We supply handling equipment to machine builders, who set it between presses and machining centres in their own lines. They want a floor-standing six-axis industrial robot arm, delivered with its gripper.

1. Volume: 400 a year.
2. Payload: 100 kg at the tool flange, gripper included, with its centre of gravity up to 250 mm in front of the flange. Reach: 3 m from the first axis to the wrist centre.
3. Travel: a full turn on the first axis. The hand tilts 115° to each side and turns 300° each way on its other two axes.
4. Speed: 110°/s on the three large axes; 175, 150 and 240°/s on the wrist axes, counted from the arm outward.
5. Repeatability: ±0.3 mm.
6. Mass: 1300 kg at most. Builders lift the arm complete with an overhead crane.
7. Floor plates exist: eight M20 anchors at (±320, ±270) and (±270, ±320) mm from the first axis.
8. Builders' own tools must also fit: six M10 on a 125 mm circle, 63 mm pilot bore.
9. The gripper lifts shafts by a 50 mm collar above a 36 mm neck. It must report a grip, and keep it if air or power fails.
10. Supplies: 400 V three-phase, 5 kW on average; air at 6 bar. The control cabinet with its drives is ours and stands apart.
11. With the power off, the arm stays where it is and still knows its position after a year in store.
12. ISO 10218-1 applies. The three large axes must stay within their travel even if the control fails.
13. Duty: three shifts, 5 to 40 °C, metal dust and coolant mist.
14. Cost: €24,000 to make, gripper included, cabinet excluded.

The designer's answer:

**What 100 kg at 3 m asks of the joints**

I set the shoulder 285 mm in front of the first axis. The lower arm is 1150 long; the forearm runs 1590 forward, 250 above the elbow. The lower arm leans 76° forward at most, so the wrist reaches 285 + 1150 sin 76° + √(1590² + 250²) = 3010 mm horizontally.

With the flange 225 beyond the wrist centre, the payload's lever is 2.08 m at the elbow and 3.2 m at the shoulder: 2040 and 3140 N m. The links beyond the shoulder, estimated at 440 kg acting at 1.05 m, add about 4.5 kN m. The shoulder must therefore hold 7.7 kN m.

**Springs behind the shoulder**

- A drive alone would need a far larger reducer than one rated 4400 N m, and would lift at 7.7 kN m × 1.92 rad/s = 15 kW.
- A counterweight 0.6 m behind the axis would need about 800 kg to balance 4.6 kN m, which breaks the mass limit.
- Two nested springs do it instead. Their rod pulls on a pin 210 mm from the shoulder, at dead centre when the arm is upright.

The springs have 24 and 20 mm wire and give about 77 N/mm together. At full forward lean they are pressed from 520 to 232 mm: 288 × 77 = 22 kN, on a lever of 209 mm, or 4.6 kN m. That leaves about 3.1 kN m for the drive there. The worst place is near 35° of forward lean with the forearm stretched out: the load asks 5.8 kN m, the springs give 1.8, and the drive holds 4.0. Leaned back 60°, they still give 3.7 kN m toward upright. They are coiled, peened and ground at the ends.

**Wrist motors at the elbow**

Three wrist motors weigh 10 kg each. At the wrist they would add 30 × 9.81 × 1.59 = 470 N m to the elbow, which has nothing to spare. They sit at the elbow and drive through three concentric tubes. All three spur pairs (24:60, 29:55, 34:50, module 2) share one centre distance of 84 mm.

The inner tube is the critical one. It turns at up to 2340 rpm. As a pinned beam over its full 1133 mm, a 25 × 2 tube whirls near 3100 rpm, so it needs no steady bearing. Splined ends let each shaft float. Mitre gears and three side gears take the motion round the wrist.

**Six drives**

Each axis has a cycloidal reducer with its own main bearings. A planetary unit would need several stages for 200 to 1.

| Axis | Total ratio | Rated, N m | Need, N m |
|---|---|---|---|
| Swivel | 198 | 3100 | acceleration only |
| Shoulder | 201 | 4400 | 4000 |
| Elbow | 201 | 3100 | 3090 (estimate) |
| Roll | 127.5 | 840 | 470 |
| Bend | 142 | 900 | 470 |
| Twist | 84 | 520 | off-centre load only |

Roll and bend carry 100 × 9.81 × 0.475 = 466 N m of payload, and the hand's own weight adds a little. Twist holds 100 kg up to 0.53 m off its axis. Roll has the fastest motor: 29.2 rpm × 127.5 = 3720 rpm, against 4000.

At full reach the swivel moves an estimated 2600 kg m². Its 7800 N m peak gives 3 rad/s², or 0.64 s to full speed. Its motor stands 160 mm off the axis and drives a hollow reducer, so the harness can rise through the middle in a sleeve of 90 mm bore.

**Iron below, aluminium above, all from sand**

At 400 a year, dies for pieces up to 1.46 m long would not pay within the cost aim, and weldments would need many fitted plates and seams. Twelve pieces are sand castings with draft, and with stock on their machined faces.

Base, turret, lower arm, balancer shell, trunnion bracket and shoulder stop are ductile iron, for stiffness. The lower arm is a hollow box with 13 mm walls, carried from one side by the shoulder reducer's bearings.

Elbow housing, forearm and wrist castings are A356, because their weight loads the elbow and the shoulder. The forearm's tube is 140 mm across with a 10 mm wall. The payload bends its rear end with 1510 N m: 12 MPa. I leave out heat treatment to save cost, so the forearm's and far cheek's screws bear on washers.

Cost also decides the gears. Spur gears are hobbed and case-hardened without flank grinding; mitre gears are bought. The swivel pair's 0.25 mm of backlash becomes 0.25 / 135 / 36.6 × 3010 = 0.15 mm at the wrist centre. Shafts are turned and ground, drive tubes sawn from drawn tube, and the lower arm's hub covers laser-cut.

**Stopping a full turn**

A lug that meets a fixed post stops short of 360° by the width of both. Here the turret's lug pushes a lever that swings 25° to either side before it meets a buffer, then solid iron.

At full forward lean the load adds 3100 N m to the drive's peak of 11,000, so the shoulder stop takes 14,100 / 0.185 = 76 kN. Friction under its four M12 screws takes about 4 × 70 kN × 0.15 = 42 kN, and two 12 mm dowels take the rest. If the screws slipped, the dowels alone would see about 360 MPa in shear, which is too much for soft pins. They are hardened ones to ISO 8734, which bear it. The elbow stop sits in a milled notch, so its screws do not carry the shear. With the load it takes (7800 + 3090) / 0.19 = 57 kN, about 82 MPa on the notch's flank, and untreated A356 yields near there. The notch must grow or the housing be heat-treated.

**Holding the shaft by its collar**

Four hooked fingers of milled C45 ride on a bought pneumatic gripper. At the neck their tips stand 18 mm from the axis; they open to 28, which clears the 25 mm collar radius. The collar rests on the hooks, so a hanging shaft does not depend on friction. A pilot-operated check valve on the gripper traps the air. One sensor answers when open and one when gripped; neither answers when the jaws shut on nothing.

**Cables, hoses and memory**

The harness runs up the sleeve, across the deck and through the lower arm. The elbow turns 312° against that arm, and the harness crosses within the 48° that remain. No motor cable crosses the wrist; two air hoses and two sensor leads do, coiled.

A lithium cell feeds six absolute encoders through a fuse. Its plug has a 2 mm pitch and theirs 2.5 mm, so they cannot be swapped.

**Building and servicing it**

1. Bolt the turret with reducer 1 to the base from below, then fit the sleeve.
2. Add reducer 2, its stop and two motors, then the balancer, closed under a press.
3. Fit the lower arm, then the elbow.
4. Build the wrist on the bench, stand the drive shafts on it in plain view and lower the forearm over them. Press the three gears into the forearm's root and bolt it to the elbow.
5. Fit wrist motors, gripper, harness, stop lever and connector plate.

Each motor comes off with four screws. The shoulder's and elbow's take along the brake that holds the arm, so both joints need a locking pin for this work. This is missed: its place and size have to be worked out. Four grease nipples serve the largest gear rooms. Opening the balancer needs a press. With the rod off, the springs are still pressed from 520 to 433 mm. They push on the cover with 87 × 77 = 6.7 kN and would throw it at anyone who undoes it without a press. So two M6 studs of class 8.8, 140 mm long, must come with the arm, with nuts and wide washers, and a warning on the cover must call for them; none of this is in the model yet. The studs replace two opposite screws before the others are undone, bear about 170 MPa each, and let the cover back by 87 mm, until the springs are slack.

**Check against the brief**

1. Volume: processes suit 400 a year.
2. Reach: met, 3010 mm. Payload: not shown. On estimated weights the elbow needs 3090 of its 3100 N m and the shoulder 4000 of 4400. The links' weights have to be worked out from the model; if they come out higher, the elbow needs a larger reducer or a lighter forearm. The supplier must confirm reducer 1's bearings for about 9 kN m of tilting.
3. Travel: swivel met, 360°. Tilt met, ±130°; beyond 127.5° the gripper plate's corners can touch the collar, so the control limits twist there. Roll and twist are geared for ±360°; the coiled hoses are to be tested.
4. Speed: the motors' 4000 rpm allow every speed; under full load it is to be tested. Lifting at 110°/s takes up to 4.0 × 1.92 = 7.7 kW at the shoulder and 3.1 × 1.92 = 6.0 kW at the elbow, above their motors' rated 4.4 kW, so it can last only for short moves.
5. Repeatability: to be tested.
6. Mass: met by estimate, 1144 kg. Three M20 threads in the turret take eyebolts, which lift it with the lower arm upright and the forearm folded back; balance to be tested.
7. Floor anchors: met, with eight 22 mm holes at (±320, ±270) and (±270, ±320).
8. Tool flange: met, with six M10 on 125 mm and a 63 mm bore, once the gripper's plate and its dowel are taken off.
9. Gripper: size met; holding on air or power loss to be tested.
10. Supplies: 400 V and 6 bar met; average power to be tested.
11. Power off: met by calculation. All six motors have brakes; those of shoulder and elbow hold 43 × 201 = 8.6 kN m each, against 4.0 and 3.1, and the wrist's at least 19 × 84 = 1.6 kN m. The battery gives 5200 / 0.2 = 26,000 h, met by calculation.
12. End stops: missed at full speed. By calculation the metal bears each drive's peak torque, at the shoulder thanks to its hardened dowels; with the load added, the elbow's notch has no margin. The buffers take the loaded arm only at a quarter of full speed, about 0.3 kJ against 4.8 kJ. The control slows the axis first, and at full reach the swivel also needs its brake. As the control may be what fails, these axes' motors have safety-rated encoders, and a separate safety monitor in the cabinet cuts the drive and drops the brake. It must do so in time for the buffers: braking distance, the brakes' heat and the speeds and angles at which the monitor acts have to be worked out. Conformity with ISO 10218-1 is to be assessed together with the cabinet.
13. Duty and sealing: to be tested. The life of reducers and springs over three shifts has to be worked out first: between upright and full forward lean, the inner spring's stress swings from about 220 to 690 MPa.
14. Cost: not costed, so the €24,000 stays open until pieces, bought units and assembly are priced. Sand castings, aluminium castings without heat treatment, unground spur gears and stock mitre gears serve it.

Other weak spots: with the forearm folded back beyond 205°, the control leans the lower arm forward to clear balancer and base. The heavy boss at the lower arm's foot may keep a small void, so the first casting is radiographed.

The model that follows lacks the joint locks and the balancer's studs and warning. They, the elbow's rating and notch, the life of reducers and springs, the braking distance, the brakes' heat and the safety monitor's settings hold up its release.

design.py (build123d, millimetres) builds the pieces and their assembly, and ends with product, the parts list, where each made piece names the folder of its shop programs. Its other words: bodies: what moves as one, the first standing still; joins: how the copies of a body hold; joints: a tree, each at 0 in the pose drawn; stops: copies that meet at the end of a range; loops: pins that close a linkage; couples: gears, screws, belts and cables; followers: pushed along until they touch; springs: their two ends; cables: drawn only; order: each copy with the way it comes from, and how far; show: about six seconds of the product at work; stands: false if it is held, hung or bolted down; mounted: what a wall, door or bench holds; along: threaded on before the wire is fixed; pushed: stays until it is moved on; yearly: how many are made in a year; spec: the ratings, loads, sizes and flows of such a product; drives: what moves each axis; tools: tool points with their payload; tolerances: datums, sizes and fits that matter, by piece. Part 1 of 5:

FILE: design.py
"""Six-axis handling robot: 100 kg at 3 m reach, with a spring balancer and a four-jaw gripper."""
import math
from collections import defaultdict, namedtuple
from contextlib import contextmanager
from functools import cache
from itertools import groupby

from build123d import *


# ---------------------------------------------------------------- axes and pose
SHOULDER_X, SHOULDER_Z = -285, 650
LOWER_ARM, ELBOW_OFFSET, FOREARM, FLANGE = 1150, 250, 1590, 225
SWIVEL, LEAN, PITCH, BEND = 4, 24.5, 0.5, 74.5

# ---------------------------------------------------------------- shop allowances
STOCK = 3  # on cast faces that are machined
LEANING_STOCK = 4.5  # at the parting, on such a face that has draft
DRAFT, POCKET_DRAFT = 1.1, 1.5  # degrees, from the parting of a pattern or a core box
SLOPE = math.tan(math.radians(DRAFT))
PLAY = 0.04  # comes off a pilot or a sliding shaft
GEAR_PLAY = 0.02  # in the ground bores and the motors' pilots, which set the gears' centres
TIGHT = 0.012  # goes onto a shaft under a mitre gear, or comes off a bearing's seat in aluminium
RING_GRIP, HUB_GRIP = (0.005, 0.011), 0.009  # under a bearing j5 up to 17 and k5 beyond; round one in a steel hub M6
# These are pressed on both rings, and have C4 clearance, 0.018 to 0.033; the rest C3. The 3902, under the large mitre gear, loses the most: 0.017
PRESSED_TWICE = ("3802", "3808", "3902", "3903", "6901")
KEY_GRIP = 0.04  # comes off a keyseat's width
KEY_PLAY = 0.01  # goes onto a hub's keyway, JS9
BUSH_GRIP = 0.06  # a wrapped bush is so much larger than its H7 seat
BUSH_PLAY, CHROME = 0.02, 0.01  # a wrapped bush's bore over its size, once pressed in; the plating that a rod in it still gets, a side
BACKLASH = 0.025  # of the module, off the teeth of splines and of the ground mitre gears
QUENCH_BACKLASH = 0.05
THREAD_PITCH = {3: 0.5, 4: 0.7, 5: 0.8, 6: 1, 8: 1.25, 10: 1.5, 12: 1.75, 16: 2, 20: 2.5, 30: 2}
CLEARANCE = {3: 3.4, 4: 4.5, 5: 5.5, 6: 6.6, 8: 9, 10: 11, 12: 13.5, 16: 17.5}
COUNTERBORE = {5: 10, 6: 11, 8: 14, 10: 18, 12: 20, 16: 26}
SCREW_HEAD = {3: (5.5, 2.5), 4: (7, 3), 5: (8.5, 4), 6: (10, 5), 8: (13, 6), 10: (16, 8), 12: (18, 10), 16: (24, 14)}  # ISO 4762: across, key
SMALL_WASHER, WASHER = (8.4, 15, 1.6), (10.5, 20, 2)  # ISO 7092 M8 and ISO 7089 M10, under heads that bear on aluminium
CIRCLIP_GROOVE = {12: 11.5, 14: 13.4}  # DIN 471
KEY = {4: (4, 2.5), 5: (5, 3), 6: (6, 3.5), 10: (8, 5)}  # DIN 6885 by width: height, depth in the shaft


def ring(count, d, start=0, at=(0, 0)):
    """Evenly spaced places on a circle."""
    turns = [math.radians(start + 360 * k / count) for k in range(count)]
    return [(at[0] + d / 2 * math.cos(t), at[1] + d / 2 * math.sin(t)) for t in turns]


def piloted(d):
    """Radius of a pilot that slides into a milled seat of d."""
    return (d - PLAY) / 2


def corners(u, v, at=(0, 0)):
    return [(at[0] + a * u, at[1] + b * v) for a, b in ((1, 1), (-1, 1), (-1, -1), (1, -1))]


def swung(points, turn):
    c, s = math.cos(math.radians(turn)), math.sin(math.radians(turn))
    return [(u * c - v * s, u * s + v * c, *rest) for u, v, *rest in points]


def mirrored(half):
    """A whole outline from the half that lies above its first axis."""
    return half + [(u, -v, *rest) for u, v, *rest in reversed(half)]


# ---------------------------------------------------------------- bought drives
# Servo motors with brake and absolute encoder; pilot and bolt circle are the 180 and 130 frames'.
Motor = namedtuple("Motor", "side notch flange length cap pilot circle bolt shaft reach key")
MAIN_MOTOR = Motor(side=176, notch=54, flange=18, length=200, cap=38, pilot=114.3, circle=200, bolt=12, shaft=35, reach=79, key=10)
WRIST_MOTOR = Motor(side=130, notch=40, flange=12, length=140, cap=52, pilot=110, circle=145, bolt=8, shaft=22, reach=55, key=6)
MOTOR_SHOULDER, MOTOR_O_RING = 8, (118, 3)
PLUG_BACK, PLUG_OUT = 0.27, 0.72  # the power plug: from the rear in lengths, from the axis in sides

# Cycloidal reducers with their own main bearings; z = 0 is the case's seat, z = length the carrier's
Reducer = namedtuple("Reducer", "od flange body case length pilot carrier bore case_bolts case_m out_bolts out_m ratio")
REDUCER = {
    1: Reducer(420, 94, 420, 94, 100, 360, 330, 130, ring(12, 392, 15), 12, ring(12, 270, 15), 16, 36.6),
    2: Reducer(370, 45, 320, 122, 135, 310, 270, 54, ring(16, 345, 11.25), 12, ring(12, 210, 15), 16, 201),
    3: Reducer(325, 35, 280, 92, 105, 270, 240, 54, ring(18, 302, 10), 10, ring(8, 180, 22.5), 16, 201),
    4: Reducer(184, 40, 184, 40, 72, 144, 132, 64, ring(12, 162, 15), 8, ring(16, 112, 11.25), 8, 51),
    5: Reducer(200, 18, 168, 54, 60, 160, 140, 42, ring(16, 185, 11.25), 8, ring(12, 110, 15), 10, 75),
    6: Reducer(140, 45, 140, 45, 49, 104, 96, 20, ring(16, 124, 11.25), 6, ring(6, 80, -11) + ring(6, 80, 11), 8, 57),
}
PILOT_DEPTH = 6
CASE_SINK = {1: 20, 6: 7}  # counterbores of the case screws
FLANGE_PINS = ring(2, 48)  # dowels between reducer 6 and the tool flange
ROLL_DOWELS, BEND_DOWELS, DOWEL_STAND = ring(2, 166, 90), ring(2, 120), 13  # they stand in reducer 4's case and reducer 5's carrier, and back up 2900 and 3800 N m of friction
DOWEL_ROOM = 1  # a dowel that stands in a reducer only carries torque: it lies between the flanks of a slot, with this room along the radius
DOWEL_POSITION = 0.02  # where two made pieces share two dowels, each has both holes reamed in one set-up, so true to one another
ROLL_SINK = 30  # the carrier screws of axis 4 go in from the input side

# ---------------------------------------------------------------- gearing
CENTRE_MODULE, CENTRE_TEETH, SWIVEL_TEETH = 2.5, 108, 20
CENTRE_Z, CENTRE_WIDTH, CENTRE_BORE, CENTRE_BOLTS, CENTRE_VENTS = 310, 20, 120, ring(6, 142), ring(6, 210, 30)
WRIST_MODULE, WRIST_WIDTH, WRIST_CENTRES = 2, 16, 84
Pair = namedtuple("Pair", "pinion gear z angle")  # teeth, the gear's place from the motors' face, the motor's place about the forearm
PAIR = {"twist": Pair(34, 50, 18, 90), "bend": Pair(29, 55, 40, 215), "roll": Pair(24, 60, 62, 325)}
PINION_END = 79
PRESS_HOLES, PRESS_HOLE_D = ring(4, 76, 45), 8  # through the roll gear, for the pins that press its bearing's outer ring and the circlip into the forearm
SIDE_MODULE, SIDE_TEETH, SIDE_GEAR = 1.5, 35, (106, 122)
SIDE_PITCH = SIDE_MODULE * SIDE_TEETH
Mitre = namedtuple("Mitre", "teeth face bore hub front back key key_length")  # front, back: from the apex to the hub's ends
MITRE_MODULE, SMALL_MITRE, LARGE_MITRE = 2, Mitre(20, 8, 14, 28, 17, 33, 5, 14), Mitre(32, 10, 35, 52, 27.5, 68, 10, 22)
HUB_SCREW, HUB_SCREW_AT = (6, 8), (0, 52)  # a set screw, square to the key, keeps each large mitre gear against its spacer or shoulder
SHAFT_TIP, MITRE_SHIM = 13.5, 2  # the first from the apex
# start, end: the shoulders between which a shaft floats, along the forearm from the motors' face; module, teeth: its involute splines; sleeve: across, and long up to the tube
Tube = namedtuple("Tube", "d wall start end module teeth sleeve")
TUBE = {"twist": Tube(25, 2, 52, 1187, 0.8, 16, (20, 60)), "bend": Tube(35, 2.5, 74, 1221, 1, 32, (40, 34)), "roll": Tube(55, 2.5, 128, 1112, 1, 52, (60, 34))}
SPLINE_NECK, SPLINE_END, END_FLOAT, SLEEVE_LAP = 15, 32, 1, 12  # the hob runs out in the neck
BEARING = {"6204": (20, 47, 14), "6207": (35, 72, 17), "6812": (60, 78, 10), "6901": (12, 24, 6),
           "3802": (15, 24, 7), "3808": (40, 52, 10), "3812": (60, 78, 14), "3902": (15, 28, 10), "3903": (17, 30, 10)}  # the last five have two rows, for overhung gears

# ---------------------------------------------------------------- base, with its cable duct and the tower of the swivel's stop
FOOT_H, FOOT_RELIEF, WELL_D, DRUM_D, DRUM_H, BASE_TOP, BASE_ROOF, BASE_WALL = 40, 2, 616, 486, 166, 200, 170, 18
FOOT = [(290, 128), (352, 186), (395, 308), (397, 343), (382, 363), (278, 366), (135, 302), (0, 336, 400), (-135, 302), (-278, 366), (-382, 363), (-397, 343), (-395, 308), (-345, 205)]
FOOT_PAD = [(210, 322), (281, 360), (379, 357), (391, 341), (389, 308), (352, 222)]
ANCHORS, BASE_DOWELS = corners(320, 270) + corners(270, 320), corners(292, 292)
DUCT_BACK, DUCT_W, DUCT_Z = 494, 280, 22  # the pattern is parted at the duct's underside
DUCT = [(-96, 38), (96, 38), (124, 72), (124, 116), (96, 150), (-96, 150), (-124, 116), (-124, 72)]
DUCT_MOUTH = ((-122, 122), (38, 150))
TOWER_X, TOWER_Y, TOWER_TOP, TOWER_WALL, POST_BACK, POST_TOP, POST_PAD = 362, (-DUCT_W / 2, 84), 332, 12, 461, 372, 377
# The swivel's stop: half a degree beyond each end of the full turn, the turret's lug has swung this lever against a buffer on one post or the other.
# The buffer gives 10, then the lever lies on the post's iron, still in the lug's way.
LEVER_AT, LEVER_Z, LEVER_T, LEVER_REACH, LEVER_HALF, LEVER_TAPER = (462, -30), 326, 29.8, 108, 20, 6
LEVER_PIN, LEVER_SINK, LEVER_SWING, LEVER_HOME = 20, 10, 25, 39
LEVER_PAD, LEVER_PAD_AT, LEVER_FLOOR = (40, 38, 25), 43, 322  # the buffer: long, high, thick; from the pivot
DRAIN_AT, DRAIN_Z, DRAIN_FACE = (0, 150), 186, 232  # lets the old grease out from under reducer 1
PLATE_T, PLATE_BOLTS = 4, corners(130, 48, (0, 94)) + [(0, 30), (0, 158)]
SOCKET_D, SOCKETS, SOCKET_BOLTS = 56, [(-50, 76), (28, 76)], 25
AIR_INLET, BOARD_AT, BOARD, BOARD_HOLES, STANDOFF = (-10, 130), (91, 94), (90, 50), corners(40, 20), 12  # the board stands upright
BOARD_T, BOARD_PLUGS = 1.6, [(0, -14), *[(11 * k - 29, 9) for k in range(6)]]  # the battery's and the encoders'
BATTERY_PITCH, ENCODER_PITCH = 2, 2.5  # JST PH and JST XH: neither lead fits the other's socket
BATTERY_AT, BATTERY_BOLTS = (-101, 96), [(0, -36), (0, 36)]
SLEEVE_D, SLEEVE_TRACK, SLEEVE_TOP, SLEEVE_BOLTS = 100, 322, 360, ring(4, 122, 45)  # hardened and ground where the swivel's seal runs
EARTH_FACE, EARTH_AT, PLATE_EARTH = 41, [(471, -13), (471, 13)], (46, 132)  # earth screws: for the supply, and at both ends of the plate's bonding lead
EARTH_PAD, EARTH_WASHER = (32, 48), (6.4, 11, 0.7)  # in the duct's mouth; each terminal lies between serrated washers, on bare, faced metal
EARTH_HOLE = 6.4  # hole in the ring
EARTH_B = 12  # ring's outer diameter
EARTH_T = 1  # ring thickness
EARTH_F = 13  # from the stud's axis to the sleeve
EARTH_H = 13.5  # sleeve length
EARTH_BARREL = 5.6  # barrel's outer diameter; its bore is BARREL - 2 T
EARTH_BARRELL = 6.2  # barrel length
EARTH_SLEEVE = 6.7  # sleeve diameter before crimping
CLAMP, CLAMP_GAP, CLAMP_T, CLAMP_SCREWS = (94, 34), (62, 24), 16, 78  # holds the harness, wrapped in rubber tape, on each side of the lower arm

# ---------------------------------------------------------------- turret
DECK_CLAMP, DECK_CLAMP_Z, DECK_CLAMP_TURN = (-130, 205), 360, 24
DECK_D, DECK_Z, DECK_TOP, GEAR_ROOF, CROWN_TOP, SEAL_TOP = 690, 300, 326, 334, 348, 354
TOOLING_HOLES = [(-180, 215), (28, 318), (265, 130), (-188, -212)]
DECK_PARTING, DECK_PAD, PLATE_PARTING, PEDESTAL_PARTING = 322, 331, -30, 399  # the last two: where the shoulder plate's two cores meet, and where the pedestal's ends
# Three M20 eyebolts lift the robot, with the lower arm upright and the forearm folded back to 205: the centre of gravity is then at x = 8, y = 58,
# each ring turns freely, and legs 3.5 m long pass on both sides of the arm
EYEBOLTS, EYEBOLT_SEAT = [(362, (125, -246)), (362, (-20, 300)), (DECK_PAD - 2, (-120, -275))], 42
LUG_TURN, LUG_REACH, LUG_Z = 175.4, 397, (312, 346)
PINION_ROOM, HOOP_X = 62, 236
SWIVEL_MOTOR, SWIVEL_SEAT = (0, -CENTRE_MODULE * (CENTRE_TEETH + SWIVEL_TEETH) / 2), 428
SHOULDER_D, SHOULDER_FACE, SHOULDER_SEAT, SHOULDER_MOTOR = 510, -46, -10, -50
BUTTRESS = [(*ring(1, 372, 252)[0], 0), (-6, -228, 0), (37, -246, 40), (46, -333, 0), (162, -333, 0), (158, -112, 0), (60, -150, 0)]  # from the shoulder's axis
BUTTRESS_FACE, SPUR_X, SPUR_TOP, SPUR_TOE = 31, -202, 431, 138  # its front part slopes down to the deck as a spur, which takes the swivel's torque
BUTTRESS_TAIL, BUTTRESS_RAMP = (186, 219, 195, 268), (460, 595)  # a rib round reducer 2: its radii and angles, and the levels between which it sinks into the plate
SWIVEL_NIPPLE, SHOULDER_NIPPLE = (-239, (0, PEDESTAL_PARTING)), (-62, (SHOULDER_X + 40, SHOULDER_Z + 115))
SWIVEL_VENT, SHOULDER_VENT = (CROWN_TOP, (110, 40)), (SHOULDER_MOTOR, (SHOULDER_X - 100, SHOULDER_Z))
TRUNNION, TRUNNION_D, TRUNNION_BUSH = (290, 655), 50, (50, 55, 40)
BALANCER_Y, YOKE, YOKE_TOP = 100, 152, 122  # its middle plane, from there to each shoulder, and from its axis to the yoke's horns
CHEEK_IN = YOKE + 2
CAP_BOLTS = ring(4, 94, 45)
BRACKET_TOP, BRACKET_BOLTS, BRACKET_DOWELS = 442, [(x, z) for x in (85, 185) for z in (362, 418)], [(110, 390), (160, 390)]

# ---------------------------------------------------------------- balancer, z to the rear from its trunnions
SHELL_D, SHELL_BORE, SHELL_REAR, SHELL_FRONT, SPRING_SEAT, NOSE, NOSE_BUSH = 296, 268, 196, -287, -268, -288, -280
CRANK = 210  # from the shoulder to the rod's pin
ROD_D, ROD_START, ROD_END, PISTON_T, GUIDE_D, GUIDE_LENGTH = 50, 62, 530, 25, 20, 250  # the rod from its eye
GUIDE_BUSH = (GUIDE_D, 23, 20)
ROD_FIT, GUIDE_FIT = 0.04, 0.03  # under size once plated: f7, as their bushes ask
ROD_FLATS = (46, 16)  # for a spanner: across, long; they never reach the bush
COVER_BOLTS, COVER_VENTS, PISTON_BOLTS, PISTON_VENTS = ring(12, 282, 15), ring(4, 200), ring(6, 37), ring(4, 130)
JACK_HOLES = ring(2, 72, 45)  # plugged; two M12 x 80 in them push the piston forward and hold the springs while the rod is hung on or taken off
Spring = namedtuple("Spring", "wire outer coils free")
OUTER_SPRING, INNER_SPRING = Spring(24, 260, 6, 520), Spring(20, 200, 7.5, 520)
EYE_WIDTH, PIN_D, PIN_END, LUG_FACE = 37, 30, 178, 240
EYE_DX = TRUNNION[0] - SHOULDER_X - CRANK * math.cos(math.radians(LEAN))
EYE_DZ = TRUNNION[1] - SHOULDER_Z + CRANK * math.sin(math.radians(LEAN))
EYE_REACH, TILT = math.hypot(EYE_DX, EYE_DZ), math.degrees(math.atan2(EYE_DZ, EYE_DX))
PISTON_SINK, SPRING_PILOT = 5, (INNER_SPRING.outer - 2 * INNER_SPRING.wire - 4, 8)  # the pilots keep the inner spring off the outer
SPRING_LENGTH = round(ROD_END - PISTON_SINK - EYE_REACH - SPRING_SEAT, 2)

# ---------------------------------------------------------------- lower arm: z, half width, near and far face
ARM_ROWS = [(0, 147, 190, 345), (165, 148, 190, 345), (330, 149, 190, 365), (810, 130, 190, 365), (895, 127, 265, 365), (LOWER_ARM, 132, 265, 365)]
ARM_WALL, ARM_PARTING, ARM_WINDOW = 13, 315, ((-52, 52), (812, 924))
WINDOW_RIM, WINDOW_RIM_SIDE = 18, [(196, 780), (196, 808), (271, 893), (271, 950), (283, 950), (283, 866), (228, 802), (228, 780)]  # inside the window, it carries the arm's torsion round it: wide, and seen along x
WINDOW_PAD = ((0, 80), (853, 930))  # on the far wall, behind the window
ARM_CRANK = [(112, 94), (CRANK + 44, 32, 24), (CRANK + 44, -54, 24), (100, -108)]  # carries the balancer's pin and one dog
Hub = namedtuple("Hub", "z d near seat floor far mouth")
LOW_HUB = Hub(0, 304, 120, SHOULDER_SEAT + REDUCER[2].length, 155, 348, 250)
ELBOW_SEAT, ELBOW_MOTOR, ELBOW_RIM = 165, 125, 210
TOP_HUB = Hub(LOWER_ARM, 304, 262, ELBOW_SEAT + REDUCER[3].length, 300, 368, 230)
HUB_COVER_D, HUB_COVER_T, HUB_COVER_BOLTS, HUB_COVER_HOLE = 290, 3, ring(6, 272, 0), 96
ARM_TOOLING = [(172, 56), (160, -74), (-172, 28), *ring(6, 332, 0, (0, LOWER_ARM))[:4]]  # hold the arm while both hubs are cut in one clamping
TOOLING_LUG = (ARM_PARTING - 9, ARM_PARTING + 9)

# ---------------------------------------------------------------- stops of shoulder and elbow, met half a degree beyond the controller's limits
LEAN_RANGE, FOLD_RANGE, OVERTRAVEL = (-76, 60), (-82, 230), 0.5  # the lower arm from upright, the forearm from square to it
BUFFER_D, BUFFER_T, BUFFER_STUD, BUFFER_TURN = 50, 25, 13, 4  # polyurethane: after so many degrees it is at half its height, bears 59 kN and has taken 0.27 kJ
SHOULDER_STOP_R, SHOULDER_STOP_Y, SHOULDER_STOP_HALF, SHOULDER_STOP_FOOT = 185, 155, 22, 30
SHOULDER_STOP_BOLTS, SHOULDER_STOP_DOWELS = REDUCER[2].case_bolts[2:6], ring(8, 346, 22.5)[1:3]
SHOULDER_DOG_Y = (SHOULDER_STOP_Y - 26, SHOULDER_STOP_Y + 26)
FREE_TURN = 90 - sum(FOLD_RANGE) / 2  # from the forearm's direction upward: the sector of the elbow housing that the lower arm never sweeps
# The elbow's stop is let into a notch of the housing's rim. The drive's peak is 41 kN there: 59 MPa on the notch's flank, and 16 kN on a screw
ELBOW_STOP_R, ELBOW_STOP, ELBOW_STOP_BOLTS = 190, (116, 44, 20), ring(2, 80)  # its foot: long, wide, thick
ELBOW_STOP_PLAY = 0.3  # comes off the foot's length, in its notch
ELBOW_POST_HALF, ELBOW_POST_TOP, ELBOW_BUFFER, ELBOW_STOP_SEAT = 20, 66, 47, 8  # the last three from the notch's floor

# ---------------------------------------------------------------- elbow housing and forearm
MOTOR_FACE, BARREL_FRONT, BARREL_D, BARREL_WALL, ELBOW_NEAR = -172, -305, 266, 14, -105
ELBOW_SIDE = [(-303, 200, 0), (-303, 84, 10), (-192, -58, 20), (-171, -122, 8), (-120, -122, 30), (-118, 104, 8), (-174, 108, 4), (-174, 200, 0)]
# A cove along the side wall's foot and a gusset above it lead the forearm's sideways moment into the motor's seat: outline, and span in z
WALL_COVE = ([(-130, 88), (-121.5, 88), (-119, 121.5, 24), (-93, 122.5), (-92, 140), (-130, 140)], (-108, 104))
WALL_GUSSET = ([(-178, 44), (-118, 121), (-100, 126), (-99, 140), (-178, 140)], (96, 152))
SADDLE_POCKETS = [[(66, 90), (116, 90), (116, 164), (66, 122)], [(-90, 90), (-54, 90), (-54, 119), (-90, 146)]]  # cored on each side where the barrel sits on the side wall
MOTOR_PAD = 67  # from a wrist motor's axis to the edges of its pad: 6.5 beyond the O-ring's sealing line
ROOT_Z = MOTOR_FACE - BARREL_FRONT  # from here on, z runs along the forearm from the motors' face
ROOT_PILOT, ROOT_FLANGE, ROOT_BOLTS, ROOT_FACE, ROOT_BEARING = 200, 16, ring(12, 236, 15), 92, 100
ROOT_LEAD = 11  # the pilot's length: it leads the forearm before the tail bearing meets its seat
ROOT_SEAL_LEAD = (2, 5)  # the cone that leads the roll gear into its seal's lip, to DIN 3760: deep, long
ROOT_CLIP = (72, 81, 2.5)  # a ring without lugs in the DIN 472 groove, 4 clear of the roll gear's hub
FOREARM_D, FOREARM_WALL, FOREARM_TUBE = 140, 10, (352, 1063)
WRIST_FACE = 200  # from the wrist centre to reducer 4
COLLAR_FACE = FOREARM + MOTOR_FACE - WRIST_FACE - REDUCER[4].length
COLLAR_GRIP, COLLAR_WALL, COLLAR_SEAL = 74, COLLAR_FACE - 20, (64, 80, 8)  # wall and seal close the grease room of reducer 4
COLLAR_PORT = ((0, COLLAR_FACE - 12), 30)  # one above and one below: place, depth
CLIP_FACE, CLIPS, CLIP_BOLTS = 78, (388, 948), ring(2, 40)  # hold the gripper's lines on the far side
TAIL_BEARING, PINION_HOLE = 10, 78  # carries the rear of the three nested gears, and keeps each on its bearing
TAIL_FACE = MOTOR_FACE - TAIL_BEARING - BEARING["6901"][2]
TAIL_SLIP, TAIL_SPRING, TAIL_GAP = 0.02, (20, 23.6, 0.3), 1.5  # its outer ring slides, on a wave washer that takes up the 0.25 by which the stack may stray each way
VALVE_FACE, VALVE_AT, VALVE_BOLTS = 142, (-250, 250), [(0, -18), (0, 18)]
BRACKET, BRACKET_BACK, BRACKET_WAY = [(30, 360), (30, 424), (180, 432), (180, 395), (150, 325), (110, 300)], -188, (112, 378)  # the harness runs through it
BRACKET_PLATES = [(-246, -232), (BRACKET_BACK - 16, BRACKET_BACK)]
DOG_FRONT, ELBOW_CLAMP = -400, (168, 122)  # holds the harness in the free sector
HORN_POCKET = [(-378, 160), (-378, 100), (-349, 82), (-312, 124), (-312, 160)]
TIE_HOLES = [(55, 400), (90, 413), (130, 413), (164, 400)]  # in the harness bracket
RIM_HOLES = [ring(1, 386, turn)[0] for turn in (-25, 20, 65)]  # hold the housing on the mill
WALL_HOLES = [(y, -84) for y in (-70, -20, 40, 90)]  # likewise, through its lower end
ELBOW_STOP_AT = ring(1, 2 * ELBOW_STOP_R, 180 - FREE_TURN)[0]
ELBOW_STOP_HOLES = ring(2, 2 * ELBOW_STOP_BOLTS[0][0], 90 - FREE_TURN, ELBOW_STOP_AT)
ELBOW_NIPPLE, CHAMBER_NIPPLE = (ELBOW_MOTOR, (0, -108)), (VALVE_FACE, (VALVE_AT[0] + 25, VALVE_AT[1]))
ELBOW_VENT, CHAMBER_VENT = (ELBOW_MOTOR, (0, 108)), (ELBOW_OFFSET + BARREL_D / 2, (-262, 0))

# ---------------------------------------------------------------- wrist
NECK_D, NECK_BEARINGS, HUB_D, BEND_SEAT = 96, (90, 178), 124, 66
MITRE_ROOM = 76  # cored, 4.6 clear of the large mitre gears' tips
CROSS_BEARINGS, BOSS_END, CHEEK_BEARING, CHEEK_SEAL = (42, 82), 101, 88, 76  # from the wrist centre toward the cover
CHEEK_BACK, CHEEK_FLOOR, CHEEK_FACE, COVER_T = 70, 103, 128, 16
CHEEK_LIP = (65, 75, 8)  # the bend axis's seal, which runs on a hardened ring
COVER = mirrored([(94, 9), (73, 21), (72, 54), (24, 77), (-40, 86), (-143, 47)])
COVER_SCREWS = [(u, s * v) for u, v in ((59, 47), (-56, 70), (-128, 39)) for s in (1, -1)]
NOSE_FACE, NOSE_D = FLANGE - 18 - REDUCER[6].length, 140
LEG_FACE, LEG_X, LEG_HALF = 96, (-159, -114), 61  # where the far cheek hands the bend torque to the tilt body, by friction
LEG_DOWELS, LEG_PITCH = [(sum(LEG_X) / 2, z) for z in (-38.5, 38.5)], 23  # each stands amid a square of four screws on washers
LEG_BOLTS = [spot for at in LEG_DOWELS for spot in corners(LEG_PITCH / 2, LEG_PITCH / 2, at)]
LEG_SEAT, LEG_ROOT, LEG_COVE = 140, 106, 25  # the levels of the washers and of the leg's root, and the radius that leads from there into the cheek
HUB_PORT, TILT_PORTS = (HUB_D / 2, (0, 0), 30), [(82, (-10, -116), 38), (NOSE_D / 2, (-137, 0), 47)]  # for grease, one in and one out of each room: level, place, depth
FAR_CHEEK = (BEND_SEAT + REDUCER[5].length - 4, BEND_SEAT + REDUCER[5].length + 20)
CHEEK_PARTING = FAR_CHEEK[0] + 10

# ---------------------------------------------------------------- tool flange and gripper
TOOL_D, TOOL_PILOT, TOOL_BOLTS, TOOL_INNER_BOLTS, TOOL_DOWELS = 160, 63, ring(6, 125, 30), ring(6, 92, 30), ring(2, 125)
ADAPTER, ADAPTER_T, ADAPTER_CORNER = 220, 45, 22
GRIPPER_BOLTS, GRIPPER_STEP, GRIPPER_TOP, JAW_TOP = ring(4, 148, 15), 82, 118, 120
GRIPPER_PORTS = [(-14, 53), (-14, 76)]  # above and below the piston
GRIPPER_PAD, HOLDING_VALVE_T, HOLDING_BOLTS = 86, 22, [(-31, 64.5), (3, 64.5)]
SENSOR_SLOT, SENSOR_WIDTH, SENSOR_LENGTH, SENSOR_SLIT = (67, 72), 6, 16, 3.2  # T-slots along the cylinder: floor and lips; a switch slides in one, and is set by its screw
SENSORS = ((225, 73), (315, 59))  # open and gripped: the slot, and where the piston's magnet then stands; shut on nothing, it runs on to 55.5, past both
FINGER_W, FINGER_FOOT, FINGER_SEAT = 22, 146, 206
FINGER_SCREWS, FINGER_DOWEL = [(50, 0), (77, 0)], 63.5  # the inner screw, sunk from the tip, takes the grip's leverage
FINGER = [(36, JAW_TOP), (85, JAW_TOP), (85, FINGER_FOOT), (64, FINGER_FOOT), (64, 258), (45, 297), (18, 297), (18, 264), (36, 264)]
WEDGE_PIN, WEDGE, JAW_STROKE = (30, 94), 1.5, (-2, 10)  # piston travel for 1 of the jaws


# ================================================================ features
# Outlines and places are (x, y) on faces across Z, (x, z) across Y and (y, z) across X.
# A machined feature also enters itself in CUTS, from which the programs are written.
CUTS, GATHERED = [], []
UNIT = {"X": Vector(1, 0, 0), "Y": Vector(0, 1, 0), "Z": Vector(0, 0, 1)}
CUT = Mode.SUBTRACT


@contextmanager
def together():
    """The features within go into the part in their order, but each run of added or of cut ones at once."""
    GATHERED.append([])
    yield
    for mode, run in groupby(GATHERED.pop(), key=lambda each: each[1]):
        add([solid for solid, _ in run], mode=mode)


@contextmanager
def machining(casting):
    add(casting)
    with together():
        yield


def feature(solids, mode):
    if GATHERED:
        GATHERED[-1] += [(solid, mode) for solid in solids]
    else:
        add(solids, mode=mode)


def across(axis, level):
    return {"X": Plane.YZ.offset(level), "Y": Plane.XZ.offset(-level), "Z": Plane.XY.offset(level)}[axis]


def sign(way):
    return 1 if way[0] == "+" else -1


def facing(way, level, at=(0, 0)):
    """A place on a face, with z out of the face."""
    plane = across(way[1], level)
    return Location(Plane(plane.from_local_coords(at), x_dir=plane.x_dir, z_dir=UNIT[way[1]] * sign(way)))


def eased(where, by):
    """Rounds corners or edges; a size under nought chamfers them."""
    return fillet(where, by) if by > 0 else chamfer(where, -by)


def outline(points, r=0):
    """A polygon with its corners eased by r, or by a corner's own third number."""
    with BuildSketch(mode=Mode.PRIVATE) as sketch:
        with BuildLine():
            Polyline(*[p[:2] for p in points], close=True)
        make_face()
        for p in points:
            if radius := p[2] if len(p) > 2 else r:
                eased(sketch.vertices().sort_by_distance((p[0], p[1], 0))[0], radius)
    return sketch.sketch.face()


def prism(axis, shape, start, end, r=0, edge=0, mode=Mode.ADD):
    """An outline drawn out along an axis; edge rounds both rims."""
    face = outline(shape, r) if isinstance(shape, list) else shape
    with BuildPart(mode=Mode.PRIVATE) as body:
        extrude(across(axis, start) * face, amount=end - start, dir=UNIT[axis])
        if edge:
            rims = body.faces().sort_by(Axis((0, 0, 0), UNIT[axis]))
            fillet(rims[0].edges() + rims[-1].edges(), edge)
    feature([body.part], mode)


def drafted(axis, shape, parting, start, end, r=0, edge=0, mode=Mode.ADD):
    """An outline drawn out from a pattern's parting, or a pocket's from its floor, with draft; edge eases the rims away from there."""
    face, way = across(axis, parting) * (outline(shape, r) if isinstance(shape, list) else shape), Axis((0, 0, 0), UNIT[axis])
    with BuildPart(mode=Mode.PRIVATE) as body:
        for level in sorted({start, end} - {parting}):
            out = UNIT[axis] * math.copysign(1, level - parting)
            with BuildPart() as half:
                extrude(face, amount=abs(level - parting), dir=out)
                draft(half.faces().sort_by(way)[1:-1], Plane(UNIT[axis] * parting, z_dir=out), -POCKET_DRAFT if mode == CUT else DRAFT)
                if edge:
                    eased(half.faces().sort_by(way)[-1 if level > parting else 0].edges(), edge)
    feature([body.part], mode)


@contextmanager
def leaning(axis, start, end, pull, parting=0, reach=320):
    """The features within lie across the pull: their faces at two levels of the axis are cut back from the parting by the draft."""
    GATHERED.append([])
    yield
    within, lean = GATHERED.pop(), min(reach * SLOPE, (end - start) / 2.1)
    half = [(start, 0), (start + lean, lean / SLOPE), (end - lean, lean / SLOPE), (end, 0)]
    plane = Plane(UNIT[pull] * parting, x_dir=UNIT[axis], z_dir=UNIT[axis].cross(UNIT[pull]))
    with BuildPart(mode=Mode.PRIVATE) as wedge:
        extrude(plane * outline(half + [(u, -v) for u, v in half[2:0:-1]]), amount=2 * LOWER_ARM, both=True)
    for solid, mode in within:
        feature((solid & wedge.part).solids(), mode)


def lying_ring(axis, outside, pull, at=(0, 0), parting=0):
    """A round body from its radius and level, parted along its axis."""
    start, end = outside[0][1], outside[-1][1]
    with leaning(axis, start, end, pull, parting):
        spun([(0, start - 1), (outside[0][0], start - 1), *outside[1:-1], (outside[-1][0], end + 1), (0, end + 1)], axis, at)


def spanning(u, v):
    """The outline of a rectangle between two pairs of levels."""
    return [(u[0], v[0]), (u[1], v[0]), (u[1], v[1]), (u[0], v[1])]


def sector(inner, outer, start, end, r=5):
    """The outline of a piece of a ring between two angles, with rounded corners."""
    with BuildSketch(mode=Mode.PRIVATE) as sketch:
        with BuildLine():
            a, b = [CenterArc((0, 0), radius, start, end - start) for radius in (inner, outer)]
            Line(a @ 0, b @ 0)
            Line(a @ 1, b @ 1)
        make_face()
        fillet(sketch.vertices(), r)
    return sketch.sketch.face()


def drafted_drum(axis, d, parting, start, end, at=(0, 0), edge=0, mode=Mode.ADD):
    radius = lambda level: d / 2 - abs(level - parting) * SLOPE
    spun([(0, start), (radius(start), start, edge), *[(d / 2, parting)] * (start < parting < end), (radius(end), end, edge), (0, end)], axis, at, mode=mode)


def block(axis, u, v, span, r=0, edge=0, mode=Mode.ADD):
    prism(axis, spanning(u, v), *span, r=r, edge=edge, mode=mode)


def spun(profile, axis="Z", at=(0, 0), arc=(0, 360), mode=Mode.ADD):
    """A profile of (radius, level) revolved about an axis."""
    with BuildPart(mode=Mode.PRIVATE) as body:
        revolve(Rot(0, 0, arc[0]) * (Plane.XZ * outline(profile)), Axis.Z, arc[1] - arc[0])
    feature([facing("+" + axis, 0, at) * body.part], mode)


def drum(axis, d, start, end, at=(0, 0), edge=0, mode=Mode.ADD):
    spun([(0, start), (d / 2, start, edge), (d / 2, end, edge), (0, end)], axis, at, mode=mode)


def broken(profile, by):
    """The profile with its outside corners chamfered."""
    area = sum(a[0] * b[1] - b[0] * a[1] for a, b in zip(profile, profile[1:] + profile[:1]))
    out = []
    for before, p, after in zip(profile[-1:] + profile, profile, profile[1:] + profile[:1]):
        a, b = Vector(before) - Vector(p), Vector(after) - Vector(p)
        small_bore = p[0] < 8 and (a + b).X > 0 and min(before[0], after[0]) == p[0] and (b - a).Y * area < 0
        if p[0] > 0 and not small_bore and a.cross(b).Z * area < 0 and abs(a.dot(b)) < 1e-6 and min(a.length, b.length) > 1.9 * by:
            out += [tuple(Vector(p) + v.normalized() * by)[:2] for v in (a, b)]
        else:
            out.append(p)
    return out


def note(kind, **sizes):
    CUTS.append(dict(kind=kind, **sizes))


def turned(profile, chamfer=0.5):
    points = broken(profile, chamfer)
    note("turned", profile=points)
    spun(points)


def recessed(d, root, start, width):
    note("recessed", d=d, root=root, start=start, width=width)
    spun([(root / 2, start), (d / 2 + 1, start), (d / 2 + 1, start + width), (root / 2, start + width)], mode=CUT)


def circlip_groove(d, start):
    recessed(d, CIRCLIP_GROOVE[d], start, 1.1)


def sink(way, level, spots, profile):
    """Takes a round tool's profile of (radius, height over the face) out at each spot."""
    with BuildPart(mode=Mode.PRIVATE) as tool:
        revolve(Plane.XZ * outline(profile), Axis.Z)
    feature([facing(way, level, at) * tool.part for at in spots], CUT)


def faced(way, level, d, inner=0, at=(0, 0), stock=STOCK, tool=0):
    note("faced", way=way, level=level, d=d, inner=inner, at=at, stock=stock, tool=tool)
    sink(way, level, [at], [(0, 0), (d / 2, 0), (d / 2, stock + 1), (0, stock + 1)])


def flat(way, level, u, v, stock=STOCK):
    note("flat", way=way, level=level, u=u, v=v, stock=stock)
    block(way[1], u, v, sorted((level, level + sign(way) * (stock + 1))), mode=CUT)


def back_faced(way, level, d, inner):
    """A ring face that looks away from the spindle, reached round its flange with a disc cutter."""
    note("back_faced", way=way, level=level, d=d, inner=inner)
    sink(way, level, [(0, 0)], [(inner / 2, -5), (d / 2 + 1, -5), (d / 2 + 1, 0), (inner / 2, 0)])


def side_faced(way, level, depth, x, width, stock):
    """A face that looks along +x, beside the spindle: it is cut with the rim of a disc cutter, from the level down."""
    note("side_faced", way=way, level=level, depth=depth, x=x, width=width, stock=stock)
    block(way[1], (x, x + stock + 1), (-width / 2, width / 2), sorted((level, level - sign(way) * depth)), mode=CUT)


def notched_across(way, level, at, turn, width, length, depth):
    """A flat-bottomed notch, open at both ends, that runs at an angle."""
    ends = ring(2, length, turn, at)
    note("notch", way=way, level=level, ends=ends, width=width, depth=depth)
    prism(way[1], moved(swung(corners(length / 2, width / 2), turn), at), *sorted((level + sign(way), level - sign(way) * depth)), mode=CUT)


def bored(way, level, d, depth, rough=0, at=(0, 0), lead=0.5):
    """An H7 seat with a lead-in, opened from a hole of the rough diameter."""
    note("bored", way=way, level=level, d=d, depth=depth, rough=rough, at=at, lead=lead)
    mouth = [(d / 2, -lead), (d / 2 + lead, 0)] if lead else [(d / 2, 0)]
    sink(way, level, [at], [(0, -depth), (d / 2, -depth), *mouth, (0, 0)])


def countersunk(way, level, d, at=(0, 0), lead=0.5):
    """The lead-in of a seat that was bored through from the other side."""
    note("countersunk", way=way, level=level, d=d, depth=8, at=at, lead=lead)
    sink(way, level, [at], [(0, -lead), (d / 2, -lead), (d / 2 + lead, 0), (0, 0)])


def spigot(way, level, d, depth, clear, at=(0, 0), lead=0.5):
    """A round pilot standing on a shoulder that is cleared out to a diameter."""
    note("spigot", way=way, level=level, d=d, depth=depth, clear=clear, at=at, lead=lead)
    sink(way, level, [at], [(d / 2, -depth), (clear / 2, -depth), (clear / 2, 0), (d / 2 - lead, 0), (d / 2, -lead)])


def grooved(way, level, d, width, bore, at=(0, 0)):
    note("grooved", way=way, level=level, d=d, width=width, bore=bore, at=at)
    sink(way, level, [at], [(0, -width), (d / 2, -width), (d / 2, 0), (0, 0)])


def drill_point(d, depth):
    return [(0, -depth - (0.3 * d if d <= 25 else 0)), (d / 2, -depth)]


def drilled(way, level, spots, d, depth, ream=False):
    note("reamed" if ream else "drilled", way=way, level=level, spots=spots, d=d, depth=depth)
    sink(way, level, spots, [*drill_point(d, depth), (d / 2, 0), (0, 0)])


def slotted(way, level, spots, width, depth):
    """Round-ended slots for dowels, H7 across, that point to the reducer's axis."""
    for u, v in spots:
        turn = math.degrees(math.atan2(v, u))
        note("slot", way=way, level=level, ends=ring(2, DOWEL_ROOM, turn, (u, v)), width=width, depth=depth)
        with BuildSketch(mode=Mode.PRIVATE) as slot:
            with Locations((u, v)):
                SlotOverall(width + DOWEL_ROOM, width, rotation=turn)
        prism(way[1], slot.sketch.face(), *sorted((level, level - sign(way) * depth)), mode=CUT)


def counterbored(way, level, spots, d, above):
    """A flat seat at the level, sunk from so far above it."""
    note("counterbored", way=way, level=level, spots=spots, d=d, above=above)
    sink(way, level, spots, [(0, 0), (d / 2, 0), (d / 2, above), (0, above)])


def screw_holes(way, level, spots, m, through, above=0):
    """Clearance holes under seats at the level."""
    if above:
        counterbored(way, level, spots, COUNTERBORE[m], above)
    drilled(way, level, spots, CLEARANCE[m], through + 1)


def tapped(way, level, spots, m, depth):
    core, deep = round(m - THREAD_PITCH[m] - 0.001, 1), depth + 2 * THREAD_PITCH[m]
    note("tapped", way=way, level=level, spots=spots, m=m, depth=depth, core=core, deep=deep)
    sink(way, level, spots, [*drill_point(core, deep), (core / 2, -depth), (m / 2, -depth), (m / 2, 0), (0, 0)])


def grease_port(way, level, at, through, thread=11):
    drilled(way, level, [at], 5, through)
    tapped(way, level, [at], 6, thread)


def port_pair(level, at, through):
    for way in ("+Z", "-Z"):
        grease_port(way, sign(way) * level, at, through)


def key_shape(width, length, middle):
    """A round-ended key's outline across X, lying along z."""
    with BuildSketch(mode=Mode.PRIVATE) as sketch:
        with Locations((0, middle)):
            SlotOverall(length, width, rotation=90)
    return sketch.sketch.face()


def keyseat(d, key, length, middle):
    """A pocket that grips a key on the +x side of a shaft along z."""
    floor, width = d / 2 - KEY[key][1], key - KEY_GRIP
    note("keyseat", way="+X", level=d / 2, floor=floor, width=width, length=length, middle=middle)
    prism("X", key_shape(width, length, middle), floor, d / 2 + 1, mode=CUT)


def keyway(d, key, start, end):
    """The groove for a key on the +x side of a hub's bore."""
    top, width = d / 2 + KEY[key][0] - KEY[key][1] + 0.3, key + KEY_PLAY
    note("keyway", width=width, top=top, start=start, end=end)
    block("Z", (0, top), (-width / 2, width / 2), (start, end), mode=CUT)


def fitted_key(d, width, length, middle):
    """The key that a bought unit's shaft comes with."""
    prism("X", key_shape(width, length, middle), d / 2 - KEY[width][1], d / 2 - KEY[width][1] + KEY[width][0])


def half_tooth(module, count, backlash, r):
    """Half the angle of a 20 degree involute tooth at a radius."""
    pitch, involute = module * count / 2, lambda a: math.tan(a) - a
    return (math.pi * module / 2 - backlash) / (2 * pitch) + involute(math.radians(20)) - involute(math.acos(min(pitch * math.cos(math.radians(20)) / r, 1)))

def flank(module, count, backlash):
    """Radius and half angle of a 20 degree involute tooth, from root to tip."""
    pitch = module * count / 2
    base, root, tip = pitch * math.cos(math.radians(20)), pitch - 1.25 * module, pitch + module
    low = max(base, root)
    return [(r, half_tooth(module, count, backlash, r)) for r in [root] * (root < base) + [low, (low + tip) / 2, tip]]


def teeth(module, count, start, end, backlash=QUENCH_BACKLASH):
    """Cuts the gaps of a spur gear; one tooth points along +x."""
    note("teeth", module=module, count=count, start=start, end=end, backlash=backlash * module)
    side = flank(module, count, backlash * module)
    with BuildSketch(Plane.XY.offset(start), mode=Mode.PRIVATE) as gaps:
        with BuildLine():
            left = [(r * math.cos(math.pi / count - a), r * math.sin(a - math.pi / count)) for r, a in side]
            right = [(x, -y) for x, y in left]
            for points in (left, right):
                ThreePointArc(*points[-3:])
            Polyline(*left[-3::-1], *right[:-2])
            Polyline(left[-1], (left[-1][0] + module, 0), right[-1])
        make_face()
    gap = extrude(gaps.sketch, amount=end - start, dir=(0, 0, 1), mode=Mode.PRIVATE)
    add([Rot(0, 0, (k + 0.5) * 360 / count) * gap for k in range(count)], mode=CUT)


def splined_bore(module, count, start, end):
    """Broaches an involute spline through a bore; one groove lies along +x."""
    side = [(r, half_tooth(module, count, -0.01, r)) for r in (module * (count / 2 + k) for k in (-0.65, -0.1, 0.5, 1.2))]
    groove = mirrored([(r * math.cos(a), -r * math.sin(a)) for r, a in side])
    points = [at for k in range(count) for at in swung(groove, 360 * k / count)]
    note("spline", points=points, start=start, end=end)
    prism("Z", points, start, end, mode=CUT)


def sheet(face, thickness):
    note("sheet", face=face, thickness=thickness)
    prism("Z", face, 0, thickness)


def motor_bolts(motor, at=(0, 0)):
    return ring(4, motor.circle, 45, at)


def wrist_motor_at(name):
    """(y, z) of a wrist motor in the elbow's frame."""
    turn = math.radians(PAIR[name].angle)
    return WRIST_CENTRES * math.sin(turn), ELBOW_OFFSET + WRIST_CENTRES * math.cos(turn)


def moved(spots, at):
    return [(u + at[0], v + at[1], *rest) for u, v, *rest in spots]


# ================================================================ castings, each as cast and as machined
def lever_flank(swing, side, points):
    """Places along and off the stop lever's flank, when it has swung so far to one side."""
    return moved([(u, side * v) for u, v in swung([(-along, LEVER_HALF + off) for along, off in points], LEVER_TAPER - swing)], LEVER_AT)


@cache
def base_inside():
    """The drum, the duct and the tower are one room."""
    inner, front, back = DRUM_D / 2 - BASE_WALL, TOWER_X + TOWER_WALL, DUCT_BACK - TOWER_WALL
    sides, roof = (TOWER_Y[0] + TOWER_WALL + 4, TOWER_Y[1] - TOWER_WALL - 2), LEVER_FLOOR - 16
    with BuildPart() as p:
        spun([(0, -STOCK), (inner + 2, -STOCK), (inner - 2, BASE_ROOF - 20, 8), (inner - 25, BASE_ROOF - STOCK, 10), (0, BASE_ROOF - STOCK)])
        drafted_drum("Z", SLEEVE_D - 2 * STOCK, BASE_ROOF - 10, BASE_ROOF - 10, BASE_TOP + 10)
        prism("X", DUCT, 100, front + 10, r=10)
        block("X", *DUCT_MOUTH, (front, DUCT_BACK + 10), r=12)
        with leaning("Y", *sides, "Z", DUCT_Z):
            prism("Y", [(front + 2, 130), (back - 2, 130), (back - 6, roof), (LUG_REACH + 16, roof), (LUG_REACH + 15, 284), (front + 5, 284)], *sides, r=5)
        drum("Z", 44, roof - 20, roof + 10, LEVER_AT, edge=5, mode=CUT)  # boss of the lever's pin
        block("Z", (DUCT_BACK - EARTH_PAD[0], DUCT_BACK + 5), (-EARTH_PAD[1] / 2, EARTH_PAD[1] / 2), (DUCT_Z, EARTH_FACE + STOCK), r=4, mode=CUT)
    return p.part


@cache
def base_casting():
    top, r, w, well = BASE_TOP + 4 + STOCK, DRUM_D / 2, DUCT_W / 2, WELL_D / 2
    (length, _, thickness), inside = LEVER_PAD, base_inside()
    with BuildPart() as tower:
        drafted("Z", spanning((TOWER_X, DUCT_BACK), TOWER_Y), DUCT_Z, DUCT_Z, POST_TOP, r=11, edge=2)
        drafted("Z", spanning((POST_BACK, DUCT_BACK + 20), (-w - 20, w)), TOWER_TOP, TOWER_TOP, POST_TOP + 1, mode=CUT)
        spun([(0, 297), (LUG_REACH + 3, 297, 3), (LUG_REACH + 5, POST_TOP + 1), (0, POST_TOP + 1)], arc=(-25, 25), mode=CUT)
        ends = [LEVER_PAD_AT + s * (length / 2 + 3) for s in (1, -1)]
        near, far = [lever_flank(LEVER_HOME, s, [(130, 0), (ends[0] + 7, 0)]) + lever_flank(LEVER_SWING, s, [(end, thickness) for end in ends] + [(-30, thickness + 17)]) for s in (-1, 1)]
        drafted("Z", near + far[::-1], LEVER_FLOOR, LEVER_FLOOR, POST_TOP + 1, mode=CUT)  # leaves the two posts
        drafted_drum("Z", 42, LEVER_FLOOR - 2, LEVER_FLOOR - 2, LEVER_Z + STOCK, LEVER_AT)
        drafted("Z", spanning((408, 452), (-124, -102)), POST_TOP - 2, POST_TOP - 2, POST_PAD, r=8, edge=1.5)  # pad
    with BuildPart() as p, together():
        drafted("Z", mirrored(FOOT), DUCT_Z, FOOT_RELIEF, FOOT_H, r=14, edge=3)
        for sx, sy in corners(1, 1):
            drafted("Z", [(sx * x, sy * y) for x, y in FOOT_PAD], FOOT_RELIEF + 4, -STOCK, FOOT_RELIEF + 4, r=10)
        drafted("Z", spanning((-352, -326), (-40, 40)), DUCT_Z, -STOCK, FOOT_H + 1, r=6)  # datum lug
        for y in (-31, 31):
            drafted("Z", corners(9, 6, (-340, y)), FOOT_H, FOOT_H, FOOT_H + 6, r=3, edge=1.5)
        for at in ((268, -208), (306, -200)):
            drafted("Z", corners(12, 8, at), FOOT_H - 4, FOOT_H - 4, FOOT_H + 3, r=7, edge=1)  # pads beside the rear foot
        prism("Y", [(-86, -10), (86, -10), (85, 9), (-85, 9)], -340, 340, r=3, mode=CUT)  # drain
        spun([(well - 4, FOOT_H - 4), (well + 14, FOOT_H - 4), (well + 12, FOOT_H + 4, 2), (well - 4, FOOT_H + 4)], arc=(33.5, 326.5))  # bead round the well
        for s in (1, -1):
            drafted("Z", spanning((240, 324), sorted((s * 164, s * 180))), FOOT_H - 4, FOOT_H - 4, FOOT_H + 4.5, r=4, edge=2)
        spun([(0, 28), (well - 3, 28, -2), (well + 1, FOOT_H + 5), (0, FOOT_H + 5)], mode=CUT)
        spun([(0, 20), (r + 12, 20), (r + 12, 28), (r + 1.5, 28, 10), (r - 1.5, DRUM_H + 1, 6), (230, DRUM_H + 4, 4), (229, top, 5), (0, top)])
        drafted("Z", spanning((150, DUCT_BACK + 2 * STOCK), (-w, w)), DUCT_Z, DUCT_Z, DRUM_H, r=6, edge=2.5)
        feature([tower.part], Mode.ADD)
        for s in (1, -1):
            drafted("Z", spanning((DUCT_BACK - 16, DUCT_BACK + 5), sorted((s * (w - 12), s * (w + 8)))), DUCT_Z, DUCT_Z, 146, r=5, edge=2)  # flange of the connector plate
        drafted("Z", spanning((318, TOWER_X + 12), (-w + 7, -w + 42)), 280, 280, 295, r=6, edge=2)  # pad for the zero mark
        feature([inside], CUT)
        spun([(0, BASE_TOP + STOCK), (REDUCER[1].carrier / 2 - STOCK - 1, BASE_TOP + STOCK), (REDUCER[1].carrier / 2 - STOCK, top + 1), (0, top + 1)], mode=CUT)
    return p.part


def make_base():
    unit = REDUCER[1]
    with BuildPart() as p, machining(base_casting()):
        for x, y in corners(299, 288):
            flat("-Z", 0, (x - 97, x + 97), (y - 72, y + 72))
        flat("-Z", 0, (-353, -325), (-41, 41))
        faced("-Z", BASE_ROOF, 306, SLEEVE_D - 2 * STOCK)
        tapped("-Z", BASE_ROOF, SLEEVE_BOLTS, 6, 15)
        screw_holes("-Z", BASE_ROOF, unit.out_bolts, unit.out_m, BASE_TOP + 7 - BASE_ROOF)
        faced("+Z", BASE_TOP + 4, 470, unit.carrier - 2 * STOCK)
        bored("+Z", BASE_TOP + 4, unit.carrier, 4, SLEEVE_D - 2 * STOCK, lead=1)
        bored("+Z", BASE_TOP, SLEEVE_D, BASE_TOP - BASE_ROOF + 1, SLEEVE_D - 2 * STOCK)
        faced("+Z", LEVER_Z, 48, at=LEVER_AT)
        bored("+Z", LEVER_Z, LEVER_PIN, LEVER_SINK, at=LEVER_AT)
        tapped("+Z", LEVER_Z - LEVER_SINK, [LEVER_AT], 16, 34)
        side_faced("-Z", DUCT_Z - 1, DRUM_H - DUCT_Z + 3, DUCT_BACK, DUCT_W + 20, 2 * STOCK)
        side_faced("-Z", EARTH_FACE, 20, DUCT_BACK - EARTH_PAD[0] - 1, EARTH_PAD[1] + 2, EARTH_PAD[0] + 1)
        tapped("-Z", DUCT_Z, EARTH_AT, 6, EARTH_FACE - DUCT_Z + 3)
        tapped("+X", DUCT_BACK, PLATE_BOLTS, 6, 19)
        drilled("+Z", FOOT_H, ANCHORS, 22, FOOT_H + 2)  # M20 anchors
        drilled("+Z", FOOT_H, BASE_DOWELS, 16, FOOT_H + 2, ream=True)
        drilled("+Z", BASE_TOP, [DRAIN_AT], 8.5, BASE_TOP - DRAIN_Z + 2)
        drilled("+Y", DRAIN_FACE, [(0, DRAIN_Z)], 8.5, DRAIN_FACE - DRAIN_AT[1] + 2)
        tapped("+Y", DRAIN_FACE, [(0, DRAIN_Z)], 10, 14)
    return p.part


def shoulder_outline():
    """The shoulder plate with its neck."""
    throat = (32, -250)
    with BuildSketch(mode=Mode.PRIVATE) as sketch:
        with BuildLine():
            rim = CenterArc((0, 0), SHOULDER_D / 2, -3, 203)
            Polyline(rim @ 1, (-145, -178), (-100, -207), throat, (42, -334), (165, -334), (165, -138), (214, -50), (214, -13), rim @ 0)
        make_face()
        hollow, *others = sketch.vertices().sort_by_distance((*throat, 0))
        fillet(others, 8)
        fillet(sketch.vertices().sort_by_distance(hollow)[0], 40)
    return Pos(SHOULDER_X, SHOULDER_Z) * sketch.sketch.face()
